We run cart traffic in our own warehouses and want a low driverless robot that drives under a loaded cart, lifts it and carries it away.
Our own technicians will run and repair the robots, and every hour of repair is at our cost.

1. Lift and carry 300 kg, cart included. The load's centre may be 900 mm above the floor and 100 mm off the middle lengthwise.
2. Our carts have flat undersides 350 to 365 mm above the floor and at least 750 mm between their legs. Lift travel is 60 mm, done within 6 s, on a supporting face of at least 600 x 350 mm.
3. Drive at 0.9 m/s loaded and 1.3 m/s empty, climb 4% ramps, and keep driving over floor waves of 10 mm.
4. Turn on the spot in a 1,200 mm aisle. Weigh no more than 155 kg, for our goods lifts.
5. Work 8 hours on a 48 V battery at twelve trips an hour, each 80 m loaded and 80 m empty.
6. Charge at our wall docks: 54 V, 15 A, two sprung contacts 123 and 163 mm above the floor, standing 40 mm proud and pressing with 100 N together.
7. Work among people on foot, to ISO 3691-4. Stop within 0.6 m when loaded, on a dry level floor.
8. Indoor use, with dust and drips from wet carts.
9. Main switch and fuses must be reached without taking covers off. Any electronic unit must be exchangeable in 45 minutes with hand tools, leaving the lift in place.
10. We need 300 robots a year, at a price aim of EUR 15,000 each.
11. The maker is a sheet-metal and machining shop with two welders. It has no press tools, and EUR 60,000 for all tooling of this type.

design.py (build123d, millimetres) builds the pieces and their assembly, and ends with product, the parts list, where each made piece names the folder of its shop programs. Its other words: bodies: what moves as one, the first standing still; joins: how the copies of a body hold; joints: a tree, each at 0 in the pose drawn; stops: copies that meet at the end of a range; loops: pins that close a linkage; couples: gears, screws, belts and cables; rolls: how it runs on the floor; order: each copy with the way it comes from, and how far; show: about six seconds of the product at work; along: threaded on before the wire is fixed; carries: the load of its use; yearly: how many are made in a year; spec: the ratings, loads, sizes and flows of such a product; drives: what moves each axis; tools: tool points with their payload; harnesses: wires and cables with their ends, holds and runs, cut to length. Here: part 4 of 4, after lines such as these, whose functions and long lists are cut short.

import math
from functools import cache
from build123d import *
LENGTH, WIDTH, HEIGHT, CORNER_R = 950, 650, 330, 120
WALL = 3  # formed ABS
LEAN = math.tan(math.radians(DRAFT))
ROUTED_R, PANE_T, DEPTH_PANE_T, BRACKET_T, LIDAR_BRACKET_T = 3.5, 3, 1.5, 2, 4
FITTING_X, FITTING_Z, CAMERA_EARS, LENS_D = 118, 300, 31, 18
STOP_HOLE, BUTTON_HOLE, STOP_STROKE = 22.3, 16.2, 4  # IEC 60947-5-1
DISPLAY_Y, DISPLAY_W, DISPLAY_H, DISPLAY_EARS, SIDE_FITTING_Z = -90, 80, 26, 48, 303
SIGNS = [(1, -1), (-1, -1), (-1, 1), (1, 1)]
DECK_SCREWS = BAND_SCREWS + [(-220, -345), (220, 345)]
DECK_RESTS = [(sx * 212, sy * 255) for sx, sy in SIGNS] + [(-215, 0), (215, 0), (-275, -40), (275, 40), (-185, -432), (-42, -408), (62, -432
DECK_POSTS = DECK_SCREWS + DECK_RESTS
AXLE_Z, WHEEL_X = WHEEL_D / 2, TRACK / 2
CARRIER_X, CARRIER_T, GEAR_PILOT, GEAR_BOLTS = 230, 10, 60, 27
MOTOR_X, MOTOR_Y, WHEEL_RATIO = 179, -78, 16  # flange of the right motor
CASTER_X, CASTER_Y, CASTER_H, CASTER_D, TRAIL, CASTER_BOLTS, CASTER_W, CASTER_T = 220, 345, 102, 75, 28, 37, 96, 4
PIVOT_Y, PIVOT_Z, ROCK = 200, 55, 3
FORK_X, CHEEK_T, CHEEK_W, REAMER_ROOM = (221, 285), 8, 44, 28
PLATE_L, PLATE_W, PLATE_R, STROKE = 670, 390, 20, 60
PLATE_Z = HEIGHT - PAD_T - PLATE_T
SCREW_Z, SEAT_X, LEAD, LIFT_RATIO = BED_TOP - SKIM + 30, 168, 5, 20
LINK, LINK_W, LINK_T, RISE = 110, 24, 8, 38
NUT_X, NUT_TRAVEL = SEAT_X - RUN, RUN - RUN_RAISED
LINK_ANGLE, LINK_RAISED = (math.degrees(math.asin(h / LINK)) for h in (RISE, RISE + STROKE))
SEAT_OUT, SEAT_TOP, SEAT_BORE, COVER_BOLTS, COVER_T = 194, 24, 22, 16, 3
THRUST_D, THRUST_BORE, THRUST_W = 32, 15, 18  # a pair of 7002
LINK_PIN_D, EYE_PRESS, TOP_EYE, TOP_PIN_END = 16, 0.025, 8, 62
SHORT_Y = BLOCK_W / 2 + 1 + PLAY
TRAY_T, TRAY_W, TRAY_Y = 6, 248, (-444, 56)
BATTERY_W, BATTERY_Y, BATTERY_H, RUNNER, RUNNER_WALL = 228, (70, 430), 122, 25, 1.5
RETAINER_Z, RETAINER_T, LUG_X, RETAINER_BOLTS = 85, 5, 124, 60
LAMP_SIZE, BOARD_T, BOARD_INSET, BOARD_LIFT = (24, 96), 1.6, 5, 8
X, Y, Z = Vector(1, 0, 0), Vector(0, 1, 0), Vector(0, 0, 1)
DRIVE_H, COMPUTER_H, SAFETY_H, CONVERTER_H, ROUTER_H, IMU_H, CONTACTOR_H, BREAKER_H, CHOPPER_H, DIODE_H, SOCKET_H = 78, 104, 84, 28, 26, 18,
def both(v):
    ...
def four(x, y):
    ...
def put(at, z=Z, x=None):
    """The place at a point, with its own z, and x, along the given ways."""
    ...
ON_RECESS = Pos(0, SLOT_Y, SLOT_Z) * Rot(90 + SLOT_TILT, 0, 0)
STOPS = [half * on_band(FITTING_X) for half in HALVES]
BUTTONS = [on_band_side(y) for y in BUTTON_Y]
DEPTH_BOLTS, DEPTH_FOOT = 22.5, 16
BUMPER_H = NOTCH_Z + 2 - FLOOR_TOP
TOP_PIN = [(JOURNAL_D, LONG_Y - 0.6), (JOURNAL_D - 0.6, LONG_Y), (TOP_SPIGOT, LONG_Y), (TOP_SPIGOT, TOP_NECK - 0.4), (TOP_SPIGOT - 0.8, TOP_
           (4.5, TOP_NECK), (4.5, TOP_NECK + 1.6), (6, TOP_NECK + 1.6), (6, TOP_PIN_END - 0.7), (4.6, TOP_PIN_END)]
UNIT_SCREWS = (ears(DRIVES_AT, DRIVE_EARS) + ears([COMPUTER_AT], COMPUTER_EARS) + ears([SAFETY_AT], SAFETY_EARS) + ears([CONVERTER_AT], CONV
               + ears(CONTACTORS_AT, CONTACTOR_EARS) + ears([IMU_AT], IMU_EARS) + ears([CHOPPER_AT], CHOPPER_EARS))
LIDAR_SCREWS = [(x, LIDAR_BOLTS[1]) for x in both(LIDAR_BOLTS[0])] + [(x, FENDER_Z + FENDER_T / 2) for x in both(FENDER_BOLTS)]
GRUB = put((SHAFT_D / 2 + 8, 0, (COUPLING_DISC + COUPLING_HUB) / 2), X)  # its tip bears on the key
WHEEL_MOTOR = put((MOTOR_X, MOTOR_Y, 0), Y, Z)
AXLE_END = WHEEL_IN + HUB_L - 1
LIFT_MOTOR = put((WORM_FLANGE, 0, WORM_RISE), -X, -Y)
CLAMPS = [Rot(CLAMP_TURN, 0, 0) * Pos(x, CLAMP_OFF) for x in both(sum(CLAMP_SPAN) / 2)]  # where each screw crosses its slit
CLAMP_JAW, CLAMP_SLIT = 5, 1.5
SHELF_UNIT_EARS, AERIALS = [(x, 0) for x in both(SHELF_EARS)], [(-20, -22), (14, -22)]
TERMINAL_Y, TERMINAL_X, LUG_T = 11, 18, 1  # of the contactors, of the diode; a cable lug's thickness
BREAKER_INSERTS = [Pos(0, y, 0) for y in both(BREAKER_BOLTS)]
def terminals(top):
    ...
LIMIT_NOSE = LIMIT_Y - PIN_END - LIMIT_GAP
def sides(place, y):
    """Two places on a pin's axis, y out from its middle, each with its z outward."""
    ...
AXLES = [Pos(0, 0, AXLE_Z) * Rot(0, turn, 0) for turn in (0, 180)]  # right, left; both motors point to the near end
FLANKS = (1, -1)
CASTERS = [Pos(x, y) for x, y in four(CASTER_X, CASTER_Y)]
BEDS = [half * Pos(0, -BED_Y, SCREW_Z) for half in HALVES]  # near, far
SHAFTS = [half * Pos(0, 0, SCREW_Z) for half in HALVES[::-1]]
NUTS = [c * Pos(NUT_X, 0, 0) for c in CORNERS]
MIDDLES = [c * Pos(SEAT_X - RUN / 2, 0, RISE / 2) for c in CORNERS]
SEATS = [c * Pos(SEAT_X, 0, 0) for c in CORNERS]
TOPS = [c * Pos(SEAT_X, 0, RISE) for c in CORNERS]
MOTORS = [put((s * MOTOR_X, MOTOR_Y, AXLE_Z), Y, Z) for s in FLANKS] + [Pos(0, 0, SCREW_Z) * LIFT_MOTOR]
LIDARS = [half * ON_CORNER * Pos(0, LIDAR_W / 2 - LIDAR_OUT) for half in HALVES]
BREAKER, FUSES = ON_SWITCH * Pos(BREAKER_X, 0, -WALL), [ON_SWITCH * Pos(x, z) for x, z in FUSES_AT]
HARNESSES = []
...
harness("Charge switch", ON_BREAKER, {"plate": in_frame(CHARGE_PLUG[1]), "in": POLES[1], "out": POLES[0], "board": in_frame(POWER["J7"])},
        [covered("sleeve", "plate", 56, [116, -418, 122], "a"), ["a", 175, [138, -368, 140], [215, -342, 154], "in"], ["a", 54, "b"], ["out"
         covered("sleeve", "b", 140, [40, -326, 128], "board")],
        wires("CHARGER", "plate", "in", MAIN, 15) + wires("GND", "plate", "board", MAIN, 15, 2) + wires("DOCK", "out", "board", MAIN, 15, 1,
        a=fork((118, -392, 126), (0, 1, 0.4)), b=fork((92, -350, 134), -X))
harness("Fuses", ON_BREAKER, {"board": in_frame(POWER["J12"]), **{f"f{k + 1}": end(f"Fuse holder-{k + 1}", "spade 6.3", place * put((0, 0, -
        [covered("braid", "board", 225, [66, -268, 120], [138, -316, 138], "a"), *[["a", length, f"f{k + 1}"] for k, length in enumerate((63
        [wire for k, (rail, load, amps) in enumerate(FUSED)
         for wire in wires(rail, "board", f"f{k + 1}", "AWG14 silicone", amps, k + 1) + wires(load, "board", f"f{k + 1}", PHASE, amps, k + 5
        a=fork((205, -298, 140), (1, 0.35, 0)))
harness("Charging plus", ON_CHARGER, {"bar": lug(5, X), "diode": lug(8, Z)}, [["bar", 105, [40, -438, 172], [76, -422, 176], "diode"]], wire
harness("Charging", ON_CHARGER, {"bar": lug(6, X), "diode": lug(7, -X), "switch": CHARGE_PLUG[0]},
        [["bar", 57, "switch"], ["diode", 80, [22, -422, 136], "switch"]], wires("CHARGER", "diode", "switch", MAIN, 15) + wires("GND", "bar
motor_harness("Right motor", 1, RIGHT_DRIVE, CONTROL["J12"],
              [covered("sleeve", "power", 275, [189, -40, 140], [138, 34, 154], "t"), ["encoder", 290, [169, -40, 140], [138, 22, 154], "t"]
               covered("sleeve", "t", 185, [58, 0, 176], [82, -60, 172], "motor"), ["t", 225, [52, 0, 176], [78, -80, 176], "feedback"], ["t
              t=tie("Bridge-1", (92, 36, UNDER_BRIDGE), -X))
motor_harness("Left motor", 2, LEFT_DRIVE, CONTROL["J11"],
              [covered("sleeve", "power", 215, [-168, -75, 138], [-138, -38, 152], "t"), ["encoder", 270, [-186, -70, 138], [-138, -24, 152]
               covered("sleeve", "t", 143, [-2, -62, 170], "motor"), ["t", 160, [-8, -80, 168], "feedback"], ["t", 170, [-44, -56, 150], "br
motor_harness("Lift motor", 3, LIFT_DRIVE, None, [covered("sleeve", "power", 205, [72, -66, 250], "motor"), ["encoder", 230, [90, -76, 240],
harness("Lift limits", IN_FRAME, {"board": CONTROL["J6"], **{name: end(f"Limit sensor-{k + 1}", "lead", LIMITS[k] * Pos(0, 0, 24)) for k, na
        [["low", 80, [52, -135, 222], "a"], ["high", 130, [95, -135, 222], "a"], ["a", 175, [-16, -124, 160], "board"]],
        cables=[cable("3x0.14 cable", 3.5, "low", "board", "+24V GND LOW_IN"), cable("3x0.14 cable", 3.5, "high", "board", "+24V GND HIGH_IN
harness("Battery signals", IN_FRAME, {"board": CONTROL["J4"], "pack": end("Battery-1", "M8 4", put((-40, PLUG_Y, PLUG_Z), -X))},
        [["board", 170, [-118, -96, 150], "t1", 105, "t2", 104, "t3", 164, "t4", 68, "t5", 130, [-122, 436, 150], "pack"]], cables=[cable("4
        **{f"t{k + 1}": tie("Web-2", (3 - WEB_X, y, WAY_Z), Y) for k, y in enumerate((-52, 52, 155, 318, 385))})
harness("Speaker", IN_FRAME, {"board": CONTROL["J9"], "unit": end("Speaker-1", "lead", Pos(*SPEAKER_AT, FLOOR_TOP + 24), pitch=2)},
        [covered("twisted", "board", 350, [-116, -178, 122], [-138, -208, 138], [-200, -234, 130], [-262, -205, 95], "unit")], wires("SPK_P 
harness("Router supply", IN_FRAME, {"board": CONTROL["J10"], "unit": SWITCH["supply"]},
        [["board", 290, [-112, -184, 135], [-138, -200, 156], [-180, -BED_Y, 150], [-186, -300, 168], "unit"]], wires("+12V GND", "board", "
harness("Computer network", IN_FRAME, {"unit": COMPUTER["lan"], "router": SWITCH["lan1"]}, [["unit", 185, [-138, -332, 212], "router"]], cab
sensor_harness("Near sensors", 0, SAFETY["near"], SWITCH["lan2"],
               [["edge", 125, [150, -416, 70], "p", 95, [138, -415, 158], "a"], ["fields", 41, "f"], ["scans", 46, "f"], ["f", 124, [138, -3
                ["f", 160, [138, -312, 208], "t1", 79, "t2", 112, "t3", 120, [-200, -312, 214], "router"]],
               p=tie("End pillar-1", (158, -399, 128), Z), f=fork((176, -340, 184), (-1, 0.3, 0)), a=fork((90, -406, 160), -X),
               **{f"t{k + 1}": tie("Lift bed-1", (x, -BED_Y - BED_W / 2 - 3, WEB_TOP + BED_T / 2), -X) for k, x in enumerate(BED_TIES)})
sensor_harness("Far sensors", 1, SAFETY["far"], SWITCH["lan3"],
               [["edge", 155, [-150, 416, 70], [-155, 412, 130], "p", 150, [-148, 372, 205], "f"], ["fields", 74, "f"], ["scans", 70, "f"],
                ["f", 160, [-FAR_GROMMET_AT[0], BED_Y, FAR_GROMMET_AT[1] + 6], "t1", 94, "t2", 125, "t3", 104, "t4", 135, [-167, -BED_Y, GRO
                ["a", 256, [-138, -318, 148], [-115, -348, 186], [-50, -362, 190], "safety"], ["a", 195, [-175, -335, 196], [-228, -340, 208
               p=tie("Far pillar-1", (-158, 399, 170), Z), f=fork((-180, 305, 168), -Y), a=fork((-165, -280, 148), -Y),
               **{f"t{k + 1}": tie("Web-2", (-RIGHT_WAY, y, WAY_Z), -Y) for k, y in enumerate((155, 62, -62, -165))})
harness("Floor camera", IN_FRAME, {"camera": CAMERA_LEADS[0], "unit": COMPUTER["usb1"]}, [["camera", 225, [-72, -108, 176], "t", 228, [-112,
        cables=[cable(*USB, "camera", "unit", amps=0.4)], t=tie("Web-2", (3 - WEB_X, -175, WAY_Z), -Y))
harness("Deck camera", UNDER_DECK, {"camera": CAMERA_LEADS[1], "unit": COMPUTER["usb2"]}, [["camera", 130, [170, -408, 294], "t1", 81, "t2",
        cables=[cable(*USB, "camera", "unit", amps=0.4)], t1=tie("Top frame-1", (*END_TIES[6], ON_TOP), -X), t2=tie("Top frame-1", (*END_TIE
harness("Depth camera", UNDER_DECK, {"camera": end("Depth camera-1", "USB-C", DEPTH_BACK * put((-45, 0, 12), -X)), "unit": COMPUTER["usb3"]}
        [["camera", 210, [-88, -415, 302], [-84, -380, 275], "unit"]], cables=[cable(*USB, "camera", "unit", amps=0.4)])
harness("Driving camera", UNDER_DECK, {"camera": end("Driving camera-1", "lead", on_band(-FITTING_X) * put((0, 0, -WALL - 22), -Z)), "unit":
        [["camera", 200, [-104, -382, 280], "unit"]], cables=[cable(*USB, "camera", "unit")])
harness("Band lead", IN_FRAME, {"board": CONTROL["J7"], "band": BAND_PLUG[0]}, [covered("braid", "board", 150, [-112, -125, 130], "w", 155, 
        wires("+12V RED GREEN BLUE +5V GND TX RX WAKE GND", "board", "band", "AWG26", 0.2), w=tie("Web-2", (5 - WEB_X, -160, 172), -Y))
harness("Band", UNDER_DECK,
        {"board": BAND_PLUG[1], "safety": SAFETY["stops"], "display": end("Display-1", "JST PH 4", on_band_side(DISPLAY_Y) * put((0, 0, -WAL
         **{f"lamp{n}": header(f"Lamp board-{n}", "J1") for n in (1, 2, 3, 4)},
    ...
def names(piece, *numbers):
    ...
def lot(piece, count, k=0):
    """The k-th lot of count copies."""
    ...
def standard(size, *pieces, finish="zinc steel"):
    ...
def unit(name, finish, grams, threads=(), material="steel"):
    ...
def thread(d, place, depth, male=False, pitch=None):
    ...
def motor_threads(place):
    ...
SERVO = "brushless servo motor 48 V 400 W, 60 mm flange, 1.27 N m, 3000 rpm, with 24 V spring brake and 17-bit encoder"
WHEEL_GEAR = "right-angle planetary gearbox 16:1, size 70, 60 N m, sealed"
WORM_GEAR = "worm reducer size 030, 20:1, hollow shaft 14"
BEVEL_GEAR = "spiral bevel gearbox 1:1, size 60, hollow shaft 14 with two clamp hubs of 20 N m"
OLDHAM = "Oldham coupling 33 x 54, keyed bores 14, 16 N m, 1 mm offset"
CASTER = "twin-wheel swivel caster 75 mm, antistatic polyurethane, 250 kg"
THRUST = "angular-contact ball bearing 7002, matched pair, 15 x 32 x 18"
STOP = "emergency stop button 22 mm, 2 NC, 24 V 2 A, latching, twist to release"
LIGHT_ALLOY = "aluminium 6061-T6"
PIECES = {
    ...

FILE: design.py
    **standard("ISO7040 M6", "Pin nut"),
    **standard("ISO7089 M6", "Pin washer"),
    **standard("DIN6799 9", "Circlip", finish="blackened steel"),
    **standard("BEARING 6001", "Guide wheel inner", "Guide wheel outer", finish="steel"),
    "Thrust bearing inner": unit(THRUST, "steel", 22),
    "Thrust bearing outer": unit(THRUST, "steel", 40),
    "Lock nut": unit("self-locking bearing nut M15x1", "blackened steel", 16, [thread(THRUST_BORE, Pos(0, 0, 10), 10, pitch=1)]),
    "Key": unit("parallel key DIN 6885 A 5x5x20", "steel", 4),
    "Link bush": unit("flanged dry bush 12x14x9", "bronze", 4, material="bronze"),
    "Pivot bush": unit("flanged dry bush 20x23x16.5, PTFE-lined", "bronze", 17, material="bronze"),
    "Flange screw": unit("shoulder screw ISO 7379 6x12, M5", "blackened steel", 6, [thread(5, Location(), 9.5, True)]),
    "Coupling": unit(OLDHAM, "aluminium", 45, [thread(5, GRUB * Pos(0, 0, 1), 6.5)], LIGHT_ALLOY),
    "Coupling disc": unit(OLDHAM, "black plastic", 9, material="acetal (POM)"),
    "Grommet": unit("rubber grommet for a 40 mm hole", "black rubber", 9, material="rubber"),
    "Window trim": unit("rubber edge trim for 4 mm plate, 330 long", "black rubber", 8, material="rubber EPDM"),
    "Slot trim": unit("rubber edge trim for 5 mm plate, 290 long", "black rubber", 7, material="rubber EPDM"),
    "Plate seal": unit("wiper lip profile 9 x 4, slip-coated, 2100 long, ends bonded", "black rubber", 40, material="rubber EPDM"),
    "Rim seal": unit("self-adhesive sealing strip 9 x 1.5, 2900 long", "black rubber", 45, material="rubber EPDM"),
    "Board spacer": unit("hex spacer M3x8, male-female", "brass", 2, [thread(3, Location(), 5, True), thread(3, Pos(0, 0, BOARD_LIFT), 6)], "brass"),
    "Caster plate": unit(CASTER, "zinc steel", 450),
    "Caster fork": unit(CASTER, "zinc steel", 500),
    "Caster wheels": unit(CASTER, "#303030 plastic", 400, material="polyurethane"),
    "Servo motor": unit(SERVO, "#1c1c1e paint", 1250, material=LIGHT_ALLOY),
    "Servo rotor": unit(SERVO, "steel", 450),
    "Wheel gearbox": unit(WHEEL_GEAR, "aluminium", 1700, motor_threads(WHEEL_MOTOR) + [thread(6, put((CARRIER_X, y, z), X), 12) for y, z in four(GEAR_BOLTS, GEAR_BOLTS)]),
    "Wheel gearbox output": unit(WHEEL_GEAR, "steel", 550, [thread(8, put((AXLE_END, 0, 0), X), 19)]),
    "Wheel gearbox input": unit(WHEEL_GEAR, "steel", 150),
    "Worm reducer": unit(WORM_GEAR, "#5f7fa6 paint", 800, motor_threads(LIFT_MOTOR), LIGHT_ALLOY),
    "Worm": unit(WORM_GEAR, "steel", 190),
    "Worm wheel": unit(WORM_GEAR, "bronze", 250),
    "Bevel gearbox": unit(BEVEL_GEAR, "aluminium", 600, material=LIGHT_ALLOY),
    "Bevel pinion": unit(BEVEL_GEAR, "steel", 85),
    "Bevel wheel": unit(BEVEL_GEAR, "steel", 290, [thread(4, c * Pos(0, 0, -CLAMP_SLIT / 2), 10) for c in CLAMPS]),
    **{f"Ball {part} {hand}": unit(f"ball screw 2005 {word}-hand with flanged nut, machined ends", "steel", grams, threads) for hand, word in (("RH", "right"), ("LH", "left"))
       for part, grams, threads in (("screw", 400, [thread(THRUST_BORE, put((SEAT_OUT + 12, 0, 0), X), 12, True, 1)]), ("nut", 310, []))},
    "Limit sensor": unit("inductive proximity sensor M8x1, 24 V, NPN, 2 mm", "chrome", 15, [thread(8, Pos(0, 0, 20), 20 + LIMIT_NOSE, True, 1)], "brass"),
    "Sensor nut": unit("thin nut ISO 8675 M8x1", "zinc steel", 3, [thread(8, Pos(0, 0, 4), 4, pitch=1)]),
    "Servo drive": unit("servo drive 48 V, 12 A, 36 A peak, CANopen, two-channel STO, quick-stop input, brake and encoder outputs", "#26282b paint", 360, material=LIGHT_ALLOY),
    "Computer": unit("fanless navigation computer 12 V 24 W", "#3a3d42 paint", 850, material=LIGHT_ALLOY),
    "Safety controller": unit("two-channel safety controller 24 V 3 W, with speed monitor, delayed outputs, two-pole brake output, relay contact, CAN and coded plugs", "#e8c21a plastic", 300, material="PC"),
    "Converter": unit("DC-DC converter 48 V to 24 V, 6 A", "aluminium", 260, material=LIGHT_ALLOY),
    "Inertial unit": unit("six-axis inertial sensor 5 V 0.3 W, CAN", "#c8641e paint", 45, material=LIGHT_ALLOY),
    "Brake chopper": unit("brake chopper 57 V with resistor, 1.5 kJ a stop", "aluminium", 220, material=LIGHT_ALLOY),
    "Contactor": unit("sealed DC contactor 50 A, coil 24 V 3 W with suppressor and mirror contact", "black plastic", 140, [thread(5, Pos(0, y, CONTACTOR_H), 10) for y in both(TERMINAL_Y)], "copper"),
    "Breaker": unit("two-pole DC circuit breaker 80 V, 30 A and 20 A, common trip, motor delay, flat rocker, touch-proof cage clamps, panel mount", "black plastic", 160,
                    [thread(3, place, 9) for place in BREAKER_INSERTS], "copper"),
    "Fuse holder": unit("snap-in panel fuse holder 20 A, flush cap, with 6.3 x 32 ceramic fuse 125 V DC, 15 A (5 A for the converter)", "black plastic", 12, material="PA6"),
    "Charge diode": unit("ideal-diode module 80 V 50 A", "black plastic", 70, [thread(5, t, 10) for t in terminals(DIODE_H)], "copper"),
    "Router": unit("Wi-Fi router with 3-port Ethernet switch, 12 V 4 W", "#3a3d42 paint", 160, [thread(6.35, Pos(x, y, ROUTER_H + 8), 8, True, 0.7) for x, y in AERIALS], LIGHT_ALLOY),
    "Antenna": unit("Wi-Fi stub antenna, RP-SMA", "black plastic", 10, [thread(6.35, Pos(0, 0, 9), 9, pitch=0.7)], "brass"),
    "Speaker": unit("enclosed speaker 8 ohm 2 W", "black plastic", 60, material="ABS"),
    "Battery": unit("LiFePO4 battery pack 48 V 30 Ah in a steel box, with BMS protection, thermistor, shunt and contactor", "#2d4f7c paint", 16000,
                    [thread(5, put((x, BATTERY_Y[1], RETAINER_Z), Y), 9) for x in both(RETAINER_BOLTS)]),
    "Contact edge": unit("safety contact edge 25 x 25, 8k2, trips within 3 mm, 12 mm overtravel, cut to 352", "black rubber", 110, material="rubber EPDM"),
    "Lidar": unit("2D safety lidar sensor 270 degrees, 24 V 4 W, Ethernet, two field outputs, four field-select inputs", "#0c0c0e plastic", 160, [thread(3, put((x, 0, z), Y), 9) for x, z in LIDAR_SCREWS[:2]], LIGHT_ALLOY),
    "Depth camera": unit("stereo depth camera, USB 5 V 2 W", "#0c0c0e plastic", 75, [thread(3, put((x, 0, 0), -Z), 6) for x in both(DEPTH_BOLTS)], LIGHT_ALLOY),
    "Driving camera": unit("wide-angle camera, USB 5 V 1 W", "#0c0c0e plastic", 40, [thread(3, Pos(x, 0, -WALL), 6) for x in both(CAMERA_EARS)], LIGHT_ALLOY),
    "Positioning camera": unit("code-reading camera with ring light, USB 5 V 2 W", "#55585e paint", 70, material=LIGHT_ALLOY),
    "Display": unit("serial OLED display 3.1 inch, 5 V 1 W", "#1d2a2c plastic", 45, [thread(3, Pos(x, 0, -WALL), 7) for x in both(DISPLAY_EARS)], LIGHT_ALLOY),
    "Stop switch": unit(STOP, "#e6b81e plastic", 30, [thread(22, Location(), 16, True, 1)], "PA6"),
    "Stop knob": unit(STOP, "#c0281e plastic", 8, material="PA6"),
    "Stop nut": unit("panel nut M22x1", "black plastic", 3, [thread(22, Pos(0, 0, 5), 5, pitch=1)], "PA6"),
    "Power button": unit("push button 16 mm, 1 NO, 24 V 1 A, blue", "#6f8fd0 plastic", 14, [thread(16, Location(), 14, True, 1)]),
    "Push button": unit("push button 16 mm, 1 NO + 1 NC, 24 V 1 A", "stainless steel", 14, [thread(16, Location(), 14, True, 1)]),
    "Button nut": unit("panel nut M16x1", "zinc steel", 3, [thread(16, Pos(0, 0, 3), 3, pitch=1)]),
}
PIECES["Top pin"]["threads"] = [thread(6, put((0, 0, s * TOP_PIN_END), Z * s), TOP_PIN_END - TOP_PIN[7][1], True) for s in (1, -1)]

BODIES, JOINTS, JOINS, ENDS, LOOPS, COUPLES, DRIVES, ORDER = {"frame": []}, [], [], [], [], [], [], []


def joint(name, kind, on, copies, at, axis, **words):
    """A joint, and the body of the same name that it moves."""
    BODIES[name] = copies
    JOINTS.append({"name": name, "type": kind, "on": on, "moves": name, "at": list(at.position), "axis": list(axis), **words})


def join(how, first, second):
    """Joins two lists of copies in pairs; the shorter one is repeated."""
    JOINS.extend([first[k % len(first)], second[k % len(second)], how] for k in range(max(len(first), len(second))))


def geared(follows, drive, ratio, between):
    COUPLES.append({"follows": follows, "drive": drive, "ratio": ratio, "between": between, "unit": True})


def step(copies, way=None, travel=40):
    copies = [copies] if isinstance(copies, str) else copies
    return {"put": copies, "from": list(way), "travel": travel} if way else {"put": copies}


def group(name, steps, way, travel):
    return [{"group": name, "steps": steps}, step("@" + name, way, travel)]


def outward(place):
    return Plane(place).z_dir


# Frame. Copies at the four corners count near right, near left, far left, far right.
WEB_AT, SIDE_POST_AT, BED_AT = names("Web", 1, 2, 2, 1), ["Breaker post-1"] + lot("Side post", 3), names("Lift bed", 1, 1, 2, 2)
WING_AT, SHELF_AT, PILLAR_AT = (lot(near, 2) + lot(far, 2) for near, far in (("Wing", "Far wing"), ("Caster shelf", "Far shelf"), ("End pillar", "Far pillar")))
STAY_AT, END_POST_AT = lot("Cross stay", 4), lot("End post", 4)
join("weld", lot("Web", 2) + WING_AT + lot("Pivot cheek", 4) + lot("Runner", 2) + lot("Bumper bar", 2) + END_POST_AT + SIDE_POST_AT, ["Floor-1"])
join("weld", WING_AT + SHELF_AT + STAY_AT + END_POST_AT + BED_AT, WEB_AT)
join("weld", SHELF_AT + SIDE_POST_AT + BED_AT, WING_AT)
join("weld", SHELF_AT[:2] + lot("Pivot stay", 2), SIDE_POST_AT[:2] + lot("Wheel beam", 2))
join("weld", names("Bridge", 1, 1) + lot("Pivot stay", 2) + lot("Charge lug", 2) + lot("Battery lug", 2) + lot("Battery guide", 2), lot("Web", 2))
join("weld", STAY_AT + WING_AT, names("Wheel beam", 1, 2, 2, 1))
join("weld", lot("Track", 8), names("Lift bed", 1, 1, 1, 1, 2, 2, 2, 2))
join("weld", PILLAR_AT + lot("Side pillar", 4) + lot("Pivot cheek", 4), SHELF_AT + STAY_AT + names("Pivot stay", 1, 1, 2, 2))
join("weld", lot("Pivot gusset", 2), names("Floor", 1, 1) + lot("Web", 2) + names("Pivot cheek", 1, 3) + lot("Pivot stay", 2))
join("glue", lot("Buffer", 4), [STAY_AT[0], SHELF_AT[3], STAY_AT[1], SHELF_AT[2]])
ORDER += [step("Floor-1"), step(lot("Runner", 2) + lot("Pivot cheek", 4), Z),
          *[s for n, inward in ((1, -X), (2, X)) for s in group(f"web {n}", [step(f"Web-{n}"), step([f"Charge lug-{n}", f"Battery lug-{n}", f"Battery guide-{n}"], inward)], Z, 200)],
          step(WING_AT + lot("Pivot gusset", 2) + ["Bridge-1"], Z, 200), step(SHELF_AT[::3] + STAY_AT[::3] + ["Pivot stay-1"], X, 190), step(SHELF_AT[1:3] + STAY_AT[1:3] + ["Pivot stay-2"], -X, 190),
          step(lot("Lift bed", 2), Z), step(lot("Track", 8), Z),
          step(PILLAR_AT + lot("Side pillar", 4) + lot("Wheel beam", 2), Z),
          *[s for k, way in enumerate((-Y, Y)) for s in (step(lot("Bumper bar", 1, k), way), step(END_POST_AT[2 * k:2 * k + 2], way))],
          step(SIDE_POST_AT[::3], X), step(SIDE_POST_AT[1:3], -X), step(lot("Grommet", 2), Y, 20), step(lot("Grommet", 2, 1), -Y, 20), step(lot("Buffer", 4), -Z, 20),
          step(["Window trim-1", "Grommet-5"], -X, 20), step("Window trim-2", X, 20)]

# Rockers: each is built on the bench, comes up through the floor, and is pinned from the side
for k, (side, out) in enumerate(zip(("right", "left"), FLANKS)):
    n, rocker, wheel = k + 1, f"{side} rocker", f"{side} wheel"
    gearbox, motor = [f"Wheel gearbox{part}-{n}" for part in ("", " output", " input")], [f"Servo motor-{n}", f"Servo rotor-{n}"]
    carrier, pad, boss, bushes = f"Carrier-{n}", f"Caster pad-{n}", f"Pivot boss-{n}", lot("Pivot bush", 2, k)
    joint(rocker, "hinge", "frame", [carrier, pad, boss, *bushes, gearbox[0], motor[0], f"Caster plate-{4 - k}", *lot("Caster screw", 4, 3 - k), *lot("Gearbox screw", 4, k), *lot("Motor screw", 4, k)],
          Pos(out * sum(FORK_X) / 2, PIVOT_Y, PIVOT_Z), X, range=[-ROCK, ROCK], holds_by="load")  # the ground sets it
    joint(wheel, "hinge", rocker, [gearbox[1], f"Wheel hub-{n}", f"Tyre-{n}", f"Wheel washer-{n}", f"Wheel screw-{n}"], AXLES[k] * Pos(WHEEL_X, 0), X)
    joint(f"{side} rotor", "hinge", rocker, [motor[1], gearbox[2]], MOTORS[k], Y)
    geared(f"{side} rotor", wheel, WHEEL_RATIO * out, [gearbox[2], gearbox[1]])
    DRIVES.append({"joint": wheel, "by": motor, "rated": 18, "peak": 54, "speed": 3000 * 6 / WHEEL_RATIO, "brake": True})  # 1.27 N m x 16 x 0.9
    ENDS += [{"joint": rocker, "at": at, "between": [copy, buffer]} for at, copy, buffer in zip(both(ROCK), (carrier, pad), lot("Buffer", 2, k))]
    join("weld", [pad, boss], [carrier])
    join("press", bushes, [boss])
    join("overmould", [f"Tyre-{n}"], [f"Wheel hub-{n}"])
    ORDER += group(f"{side} drive", [
        step(carrier), step(boss, X * out), step(pad, Z), step(bushes[0], X * -out), step(bushes[1], X * out), step(gearbox, X * -out, 70),
        step(lot("Gearbox screw", 4, k), X * out), step(motor, -Y), step(lot("Motor screw", 4, k), -Y, 140)], -Z, 170)
    ORDER += [step(f"Pivot pin-{n}", X * out, 120), {"put": [f"Pin keeper-{n}"], "path": [[0, -10, 10], [out * 50, 0, 0]]}, step(lot("Keeper screw", 2, k), X * out),
              *group(f"{side} tyred wheel", [step(f"Wheel hub-{n}"), {"put": [f"Tyre-{n}"], "in_place": "poured"}], X * out, 90),
              step(f"Wheel washer-{n}", X * out), step(f"Wheel screw-{n}", X * out)]

# Casters
for n, (place, on) in enumerate(zip(CASTERS, ("frame", "frame", "left rocker", "right rocker")), 1):
    joint(f"swivel {n}", "hinge", on, [f"Caster fork-{n}"], place * Pos(0, 0, 88), Z)
    joint(f"caster wheel {n}", "hinge", f"swivel {n}", [f"Caster wheels-{n}"], place * Pos(0, TRAIL, CASTER_D / 2), X)
    ORDER.append(step([f"Caster plate-{n}", f"Caster fork-{n}", f"Caster wheels-{n}"], -Z, 110))
ORDER.append(step(lot("Caster screw", 16), -Z, 110))

# Electronics tray: a drawer that goes in and out at the near end, over the bumper bar
ORDER += [{"group": "electronics", "steps": [
    step("Tray-1"), step(lot("Servo drive", 3) + lot("Contactor", 2) + ["Computer-1", "Safety controller-1", "Converter-1", "Inertial unit-1", "Brake chopper-1"], Z),
    step(lot("Unit screw", len(UNIT_SCREWS)), Z, 120), step(lot("Board spacer", 8), Z), step(["Control board-1", "Power board-1"], Z, 120), step(lot("Board screw", 8), Z),
    step(lot("Terminal screw", 4), Z)]},
    {"put": ["@electronics"], "path": [[0, 0, BUMPER_H + PANE_T + 1], [0, -LENGTH / 2 - TRAY_Y[1], 0]]}, step(lot("Tray screw", 4), Z),
    step("Positioning camera-1", -Z, 190), step(lot("Camera screw", 2), -Z), step("Floor window-1", -Z),
    step(["Speaker-1", "Router-1"], Z, 260), step(lot("Speaker screw", 2) + lot("Shelf screw", 2), Z, 260), step(lot("Antenna", 2), Z)]

# Lift: motor, worm reducer and shafts
LIFT_SERVO, SCREW_TURN = ["Servo motor-3", "Servo rotor-3"], 360 / LEAD
joint("lift", "slide", "frame", ["Lift plate-1", "Plate pad-1", *lot("Plate rib", 2), *lot("Plate guard", 2), *lot("Plate screw", 8), *lot("Top seat", 4), *lot("Link bush", 8, 3)],
      Pos(0, 0, PLATE_Z), Z, range=[0, STROKE])
joint("lift shaft", "hinge", "frame", ["Worm wheel-1", *lot("Lift shaft", 2), *lot("Key", 4), *lot("Coupling", 4), *lot("Coupling disc", 2), *lot("Set screw", 4), *lot("Bevel pinion", 2)], SHAFTS[0], Y)
joint("lift rotor", "hinge", "frame", [LIFT_SERVO[1], "Worm-1"], MOTORS[2], X)
# 1.27 N m x 20 x 0.5 (worm, from rest) x 0.8 (bevels, screws, pins) on a lead of 5, times tan 20 of the lowered links
# The drive's current limit sets the peak. Force is given at the bottom, where it is least, and speed as the mean of a 5 s stroke
DRIVES.append({"joint": "lift", "by": LIFT_SERVO, "rated": 4600, "peak": 7500, "speed": 12, "brake": True})
ORDER += group("lift gearmotor", [step(["Worm reducer-1", "Worm-1", "Worm wheel-1"]), step(LIFT_SERVO, X), step(lot("Motor screw", 4, 2), X, 140)], Z, 100)
ORDER.append(step(lot("Reducer screw", 4), Z, 100))

for k, way in enumerate((-Y, Y)):
    n = k + 1
    ORDER += [*group(f"keyed shaft {n}", [step(f"Lift shaft-{n}"), step(lot("Key", 2, k), Z)], way, 40), step([*lot("Coupling", 2, k), f"Coupling disc-{n}"], way),
              step([f"Bevel {part}-{n}" for part in ("gearbox", "pinion", "wheel")], way, 60), step(lot("Bevel screw", 4, k) + lot("Set screw", 2, k), Z, 60)]
    joint(f"screws {n}", "hinge", "frame", [f"Bevel wheel-{n}", *lot("Clamp screw", 2, k), f"Ball screw RH-{n}", f"Ball screw LH-{n}", *lot("Thrust bearing inner", 2, k), *lot("Lock nut", 2, k)], BEDS[k], -X)

# Lift: the four corners. The bevel gearboxes face each other, so all screws turn the same way, and both right-hand ones lie on the right.
for k, (sx, sy) in enumerate(SIGNS):
    n, bed, hand, out, across_pin = k + 1, k // 2 + 1, ("RH", "LH")[sx < 0], X * sx, (Y * sx, Y * -sx)
    screw, nut, seat, middle, top = f"Ball screw {hand}-{bed}", f"Ball nut {hand}-{bed}", f"Chassis seat-{n}", f"Link pin-{n}", f"Top pin-{n}"
    pins, pivots, short, long, inner, outer = (lot(p, 2, k) for p in ("Block pin", "Seat pin", "Short link", "Long link", "Guide wheel inner", "Guide wheel outer"))
    seat_bushes, nut_bushes, middle_bushes, top_bushes = (lot("Link bush", 2, k + 4 * i) for i in range(4))
    nut_clips, middle_clips, washers, pin_nuts = lot("Circlip", 2, k), lot("Circlip", 2, k + 4), lot("Pin washer", 2, k), lot("Pin nut", 2, k)
    joint(f"nut {n}", "slide", "frame", [nut, f"Nut block-{n}", *lot("Flange screw", 4, k), *pins, *inner, *nut_clips], NUTS[k], out, range=[0, NUT_TRAVEL])
    joint(f"long links {n}", "hinge", f"nut {n}", [*long, top, *nut_bushes, *middle_bushes, *washers, *pin_nuts], NUTS[k], Y * -sx, range=[0, LINK_RAISED - LINK_ANGLE])
    joint(f"short links {n}", "hinge", "frame", [*short, middle, *seat_bushes, *middle_clips], SEATS[k], Y * sx, range=[0, LINK_RAISED - LINK_ANGLE])
    for i, place in enumerate(sides(NUTS[k], SHORT_Y + LINK_T / 2)):
        joint(f"guide wheel {2 * k + i + 1}", "hinge", f"nut {n}", [outer[i]], place, Y * sx)
    LOOPS += [{"between": [f"long links {n}", other], "at": list(at.position), "axis": list(Y)} for other, at in ((f"short links {n}", MIDDLES[k]), ("lift", TOPS[k]))]
    if n == 1:
        geared(f"screws {bed}", f"nut {n}", SCREW_TURN, [screw, nut])
    else:
        geared(f"nut {n}", f"screws {bed}", 1 / SCREW_TURN, [nut, screw])
    join("press", pins + inner + pivots + seat_bushes + short + nut_bushes + middle_bushes + top_bushes,
         [f"Nut block-{n}"] * 2 + pins + [seat] * 2 + short + [middle] * 2 + long + long + [f"Top seat-{n}"] * 2)
    join("glue", [f"Nut buffer-{n}"], [seat])
    join("clamp", [f"Bevel wheel-{bed}"], [screw])
    ORDER += group(f"screw set {n}", [
        step(f"Nut block-{n}"), *[step(pins[i], way) for i, way in enumerate(across_pin)], *[step([inner[i], outer[i]], way) for i, way in enumerate(across_pin)],
        step([screw, nut], -out, 170), step(lot("Flange screw", 4, k), -out, 60)], out, 200)
    # The short links are pressed onto their pin on the bench, astride the seat. The screw and its bearings pilot the seat before it is bolted down.
    way = across_pin[0]
    ORDER += group(f"seat {n}", [
        step(seat), step(pivots[0], way), step(pivots[1], -way), step(f"Nut buffer-{n}", -out),
        *group(f"short link {2 * k + 1}", [step(short[0]), step(seat_bushes[0], way), step(middle, -way)], way, 110),
        *group(f"short link {2 * k + 2}", [step(short[1]), step(seat_bushes[1], -way)], -way, 30)], out, 120)
    ORDER += [step([f"Thrust bearing inner-{n}", f"Thrust bearing outer-{n}"], out), step(f"Bearing cover-{n}", out), step(lot("Cover screw", 4, k), out), step(f"Lock nut-{n}", out),
              step(lot("Seat screw", 4, k), Z, 70)]
    ORDER += group(f"top seat {n}", [step(f"Top seat-{n}"), step(top_bushes[0], way), step(top_bushes[1], -way), step(top, way, 120)], Z, 60)
    for i, way in enumerate(across_pin):
        ORDER += [*group(f"long link {2 * k + i + 1}", [step(long[i]), step([nut_bushes[i], middle_bushes[i]], -way)], way, 30), step(washers[i], way, 20), step(pin_nuts[i], way, 20)]
    ORDER.append(step(nut_clips + middle_clips, Z, 25))
# Levelling: each screw is turned by its lock nut until its top seat lands, and is then clamped in its hub
ORDER += [step(lot("Clamp screw", 2, k), outward(bed * CLAMPS[0])) for k, bed in enumerate(BEDS)]
geared("lift shaft", "screws 1", 1, ["Bevel pinion-1", "Bevel wheel-1"])
geared("screws 2", "lift shaft", 1, ["Bevel wheel-2", "Bevel pinion-2"])
geared("lift rotor", "lift shaft", LIFT_RATIO, ["Worm-1", "Worm wheel-1"])
ENDS += [{"joint": "lift", "at": 0, "between": ["Top seat-1", "Chassis seat-1"]}, {"joint": "lift", "at": STROKE, "between": ["Ball nut RH-1", "Nut buffer-1"]}]
ORDER += [*group("limit sensors", [step("Limit bracket-1"), step(lot("Limit sensor", 2), Y), step(names("Sensor nut", 1, 3), -Y), step(names("Sensor nut", 2, 4), Y)], Z, 70),
          step(lot("Limit screw", 2), Z, 60)]

# Lidars, contact edges, charging plate and battery
for k, way in enumerate((-Y, Y)):
    n, back = k + 1, Plane(LIDARS[k]).y_dir
    ORDER += [*group(f"lidar {n}", [step(("Lidar bracket-1", "Far lidar bracket-1")[k]), step(f"Lidar-{n}", -back), step(f"Lidar fender-{n}", -back, 70), step(lot("Lidar screw", 4, k), back)], Z, 170),
              step(lot("Lidar foot screw", 2, k), Z), step(f"Edge rail-{n}", way), step(lot("Rail screw", 3, k), way), step(f"Contact edge-{n}", way)]
join("snap", lot("Contact edge", 2), lot("Edge rail", 2))
join("snap", lot("Fuse holder", 4), ["Switch plate-1"])
ORDER += [*group("charging plate", [step("Insulator-1"), step(lot("Charging bar", 2), -Y), step(lot("Bar screw", 4), Y), step("Charge bracket-1", Y), step(lot("Insulator screw", 2), -Y),
                                    step("Charge diode-1", Y), step(lot("Diode screw", 2), Y), step(lot("Terminal screw", 4, 1), Y)], -Y, 70),
          step(lot("Bracket screw", 2), -Y),
          *group("main switch", [step("Switch plate-1"), step(lot("Fuse holder", 4), outward(BREAKER), 60), step("Breaker-1", -outward(BREAKER)), step(lot("Breaker screw", 2), outward(BREAKER))],
                 outward(BREAKER), 70),
          step(lot("Skirt screw", 4, 6), outward(BREAKER), 20),
          *group("battery", [step("Battery-1"), step("Battery retainer-1", Y), step(lot("Retainer screw", 2), Y)], Y, 420), step(lot("Retainer screw", 2, 1), Y)]

# Skirt; the near shell is the service cover, and goes on last
ORDER += [step("Far shell-1", Z, 260), step("Right panel-1", X, 80), step("Left panel-1", -X, 80), step("Battery door-1", Y),
          *[step(names("Skirt screw", *numbers), way + Z * LEAN, 20) for way, numbers in (
              (Y, (7, 8, 9, 10, 21, 22, 23, 24)), (X, (5, 12, 13, 14, 15, 16)), (-X, (6, 11, 17, 18, 19, 20)))]]

# Band with its fittings, lift plate and deck
FRONT, LEFT, SLANT = outward(STOPS[0]), outward(BUTTONS[0]), outward(ON_RECESS)
for k, place in enumerate(STOPS):
    joint(f"stop {k + 1}", "slide", "frame", [f"Stop knob-{k + 1}"], place, -outward(place), range=[0, STOP_STROKE], holds_by=[f"Stop knob-{k + 1}", f"Stop switch-{k + 1}"])
join("glue", lot("Lamp lens", 4) + ["Depth window-1"], ["Band-1"])
join("glue", ["Floor window-1", "Bezel-1", "Deck window-1", "Plate pad-1"], ["Tray-1", "Deck-1", "Bezel-1", "Lift plate-1"])
join("glue", ["Plate seal-1", "Rim seal-1"], ["Deck-1"])
join("weld", lot("Plate rib", 2) + lot("Plate guard", 2), ["Lift plate-1"])  # stitch welds inside; the guard's seam is filled and dressed flush before coating
join("weld", ["Plate guard-1"], ["Plate guard-2"])
ORDER += group("band", [
    step("Band-1"), step(lot("Lamp lens", 4), Z, 60), step("Depth window-1", -SLANT),
    *group("top frame", [step("Top frame-1"), step(lot("Deck spacer", len(DECK_POSTS))[len(DECK_SCREWS):], Z), step(lot("Rest screw", len(DECK_RESTS)), -Z)], Z, 60), step("Slot trim-1", Z, 20),
    step(lot("Deck spacer", len(DECK_SCREWS)), Z), step(lot("Band screw", len(DECK_SCREWS)), -Z),
    *[s for k, place in enumerate(STOPS) for s in (step([f"Stop switch-{k + 1}", f"Stop knob-{k + 1}"], outward(place)), step(f"Stop nut-{k + 1}", -outward(place)))],
    step(["Power button-1", *lot("Push button", 2)], LEFT), step(lot("Button nut", 3), -LEFT, 30), step("Display-1", -LEFT, 20), step("Driving camera-1", -FRONT),
    step(lot("Fitting screw", 2), FRONT), step(lot("Fitting screw", 2, 1), LEFT),
    {"group": "depth camera", "steps": [step("Depth bracket-1"), step("Depth camera-1", SLANT), step(lot("Depth screw", 2), -SLANT)]},
    {"put": ["@depth camera"], "path": [list(-SLANT * 12), [0, 0, 60]]}, step(lot("Depth screw", 2, 1), Z),
    step("Positioning camera-2", Z), step(lot("Camera screw", 2, 1), Z), step(lot("Board spacer", 8, 1), Z), step(lot("Lamp board", 4), Z), step(lot("Board screw", 8, 1), Z),
], Z, 80)
ORDER += [step(lot("Pillar screw", 8), Z, 60),
          *group("lift plate", [step("Lift plate-1"), step(lot("Plate rib", 2), -Z), step("Plate guard-1", -Z), step("Plate guard-2", -Z, 70)], Z, 80), step(lot("Plate screw", 8), Z), step("Plate pad-1", Z),
          *group("deck", [step("Deck-1"), step("Bezel-1", Z), step("Deck window-1", Z), step(["Plate seal-1", "Rim seal-1"], -Z)], Z, 40), step(lot("Deck screw", 12), Z),
          step("Near shell-1", -Y, 150), step(lot("Skirt screw", 4), -Y + Z * LEAN, 20)]

PAYLOAD = 300
product = {
    "name": "Under-ride lifting robot, 300 kg",
    "yearly": 300,
    "pieces": PIECES, "bodies": BODIES, "joins": JOINS, "joints": JOINTS, "stops": ENDS, "loops": LOOPS, "couples": COUPLES, "drives": DRIVES, "order": ORDER,
    "harnesses": HARNESSES,
    "rolls": {"along": [0, -1, 0], "wheels": [["right wheel", "Tyre-1"], ["left wheel", "Tyre-2"], *[[f"caster wheel {n}", f"Caster wheels-{n}"] for n in (1, 2, 3, 4)]]},
    "tools": [{"on": "Plate pad-1", "at": [0, 0, HEIGHT], "payload_kg": PAYLOAD}],
    "carries": [{"on": ["Plate pad-1"], "newtons": round(PAYLOAD * 9.81)}],
    "show": [{"move": {"roll": -500}, "seconds": 1.5}, {"light": True, "move": {"lift": STROKE}, "seconds": 1.5}, {"move": {"roll": 0}, "seconds": 1.8}, {"move": {"lift": 0}, "seconds": 1.5}],
    "spec": {"size": [WIDTH, LENGTH, HEIGHT], "grams": 130000, "volts": 48, "run_hours": 8},
}
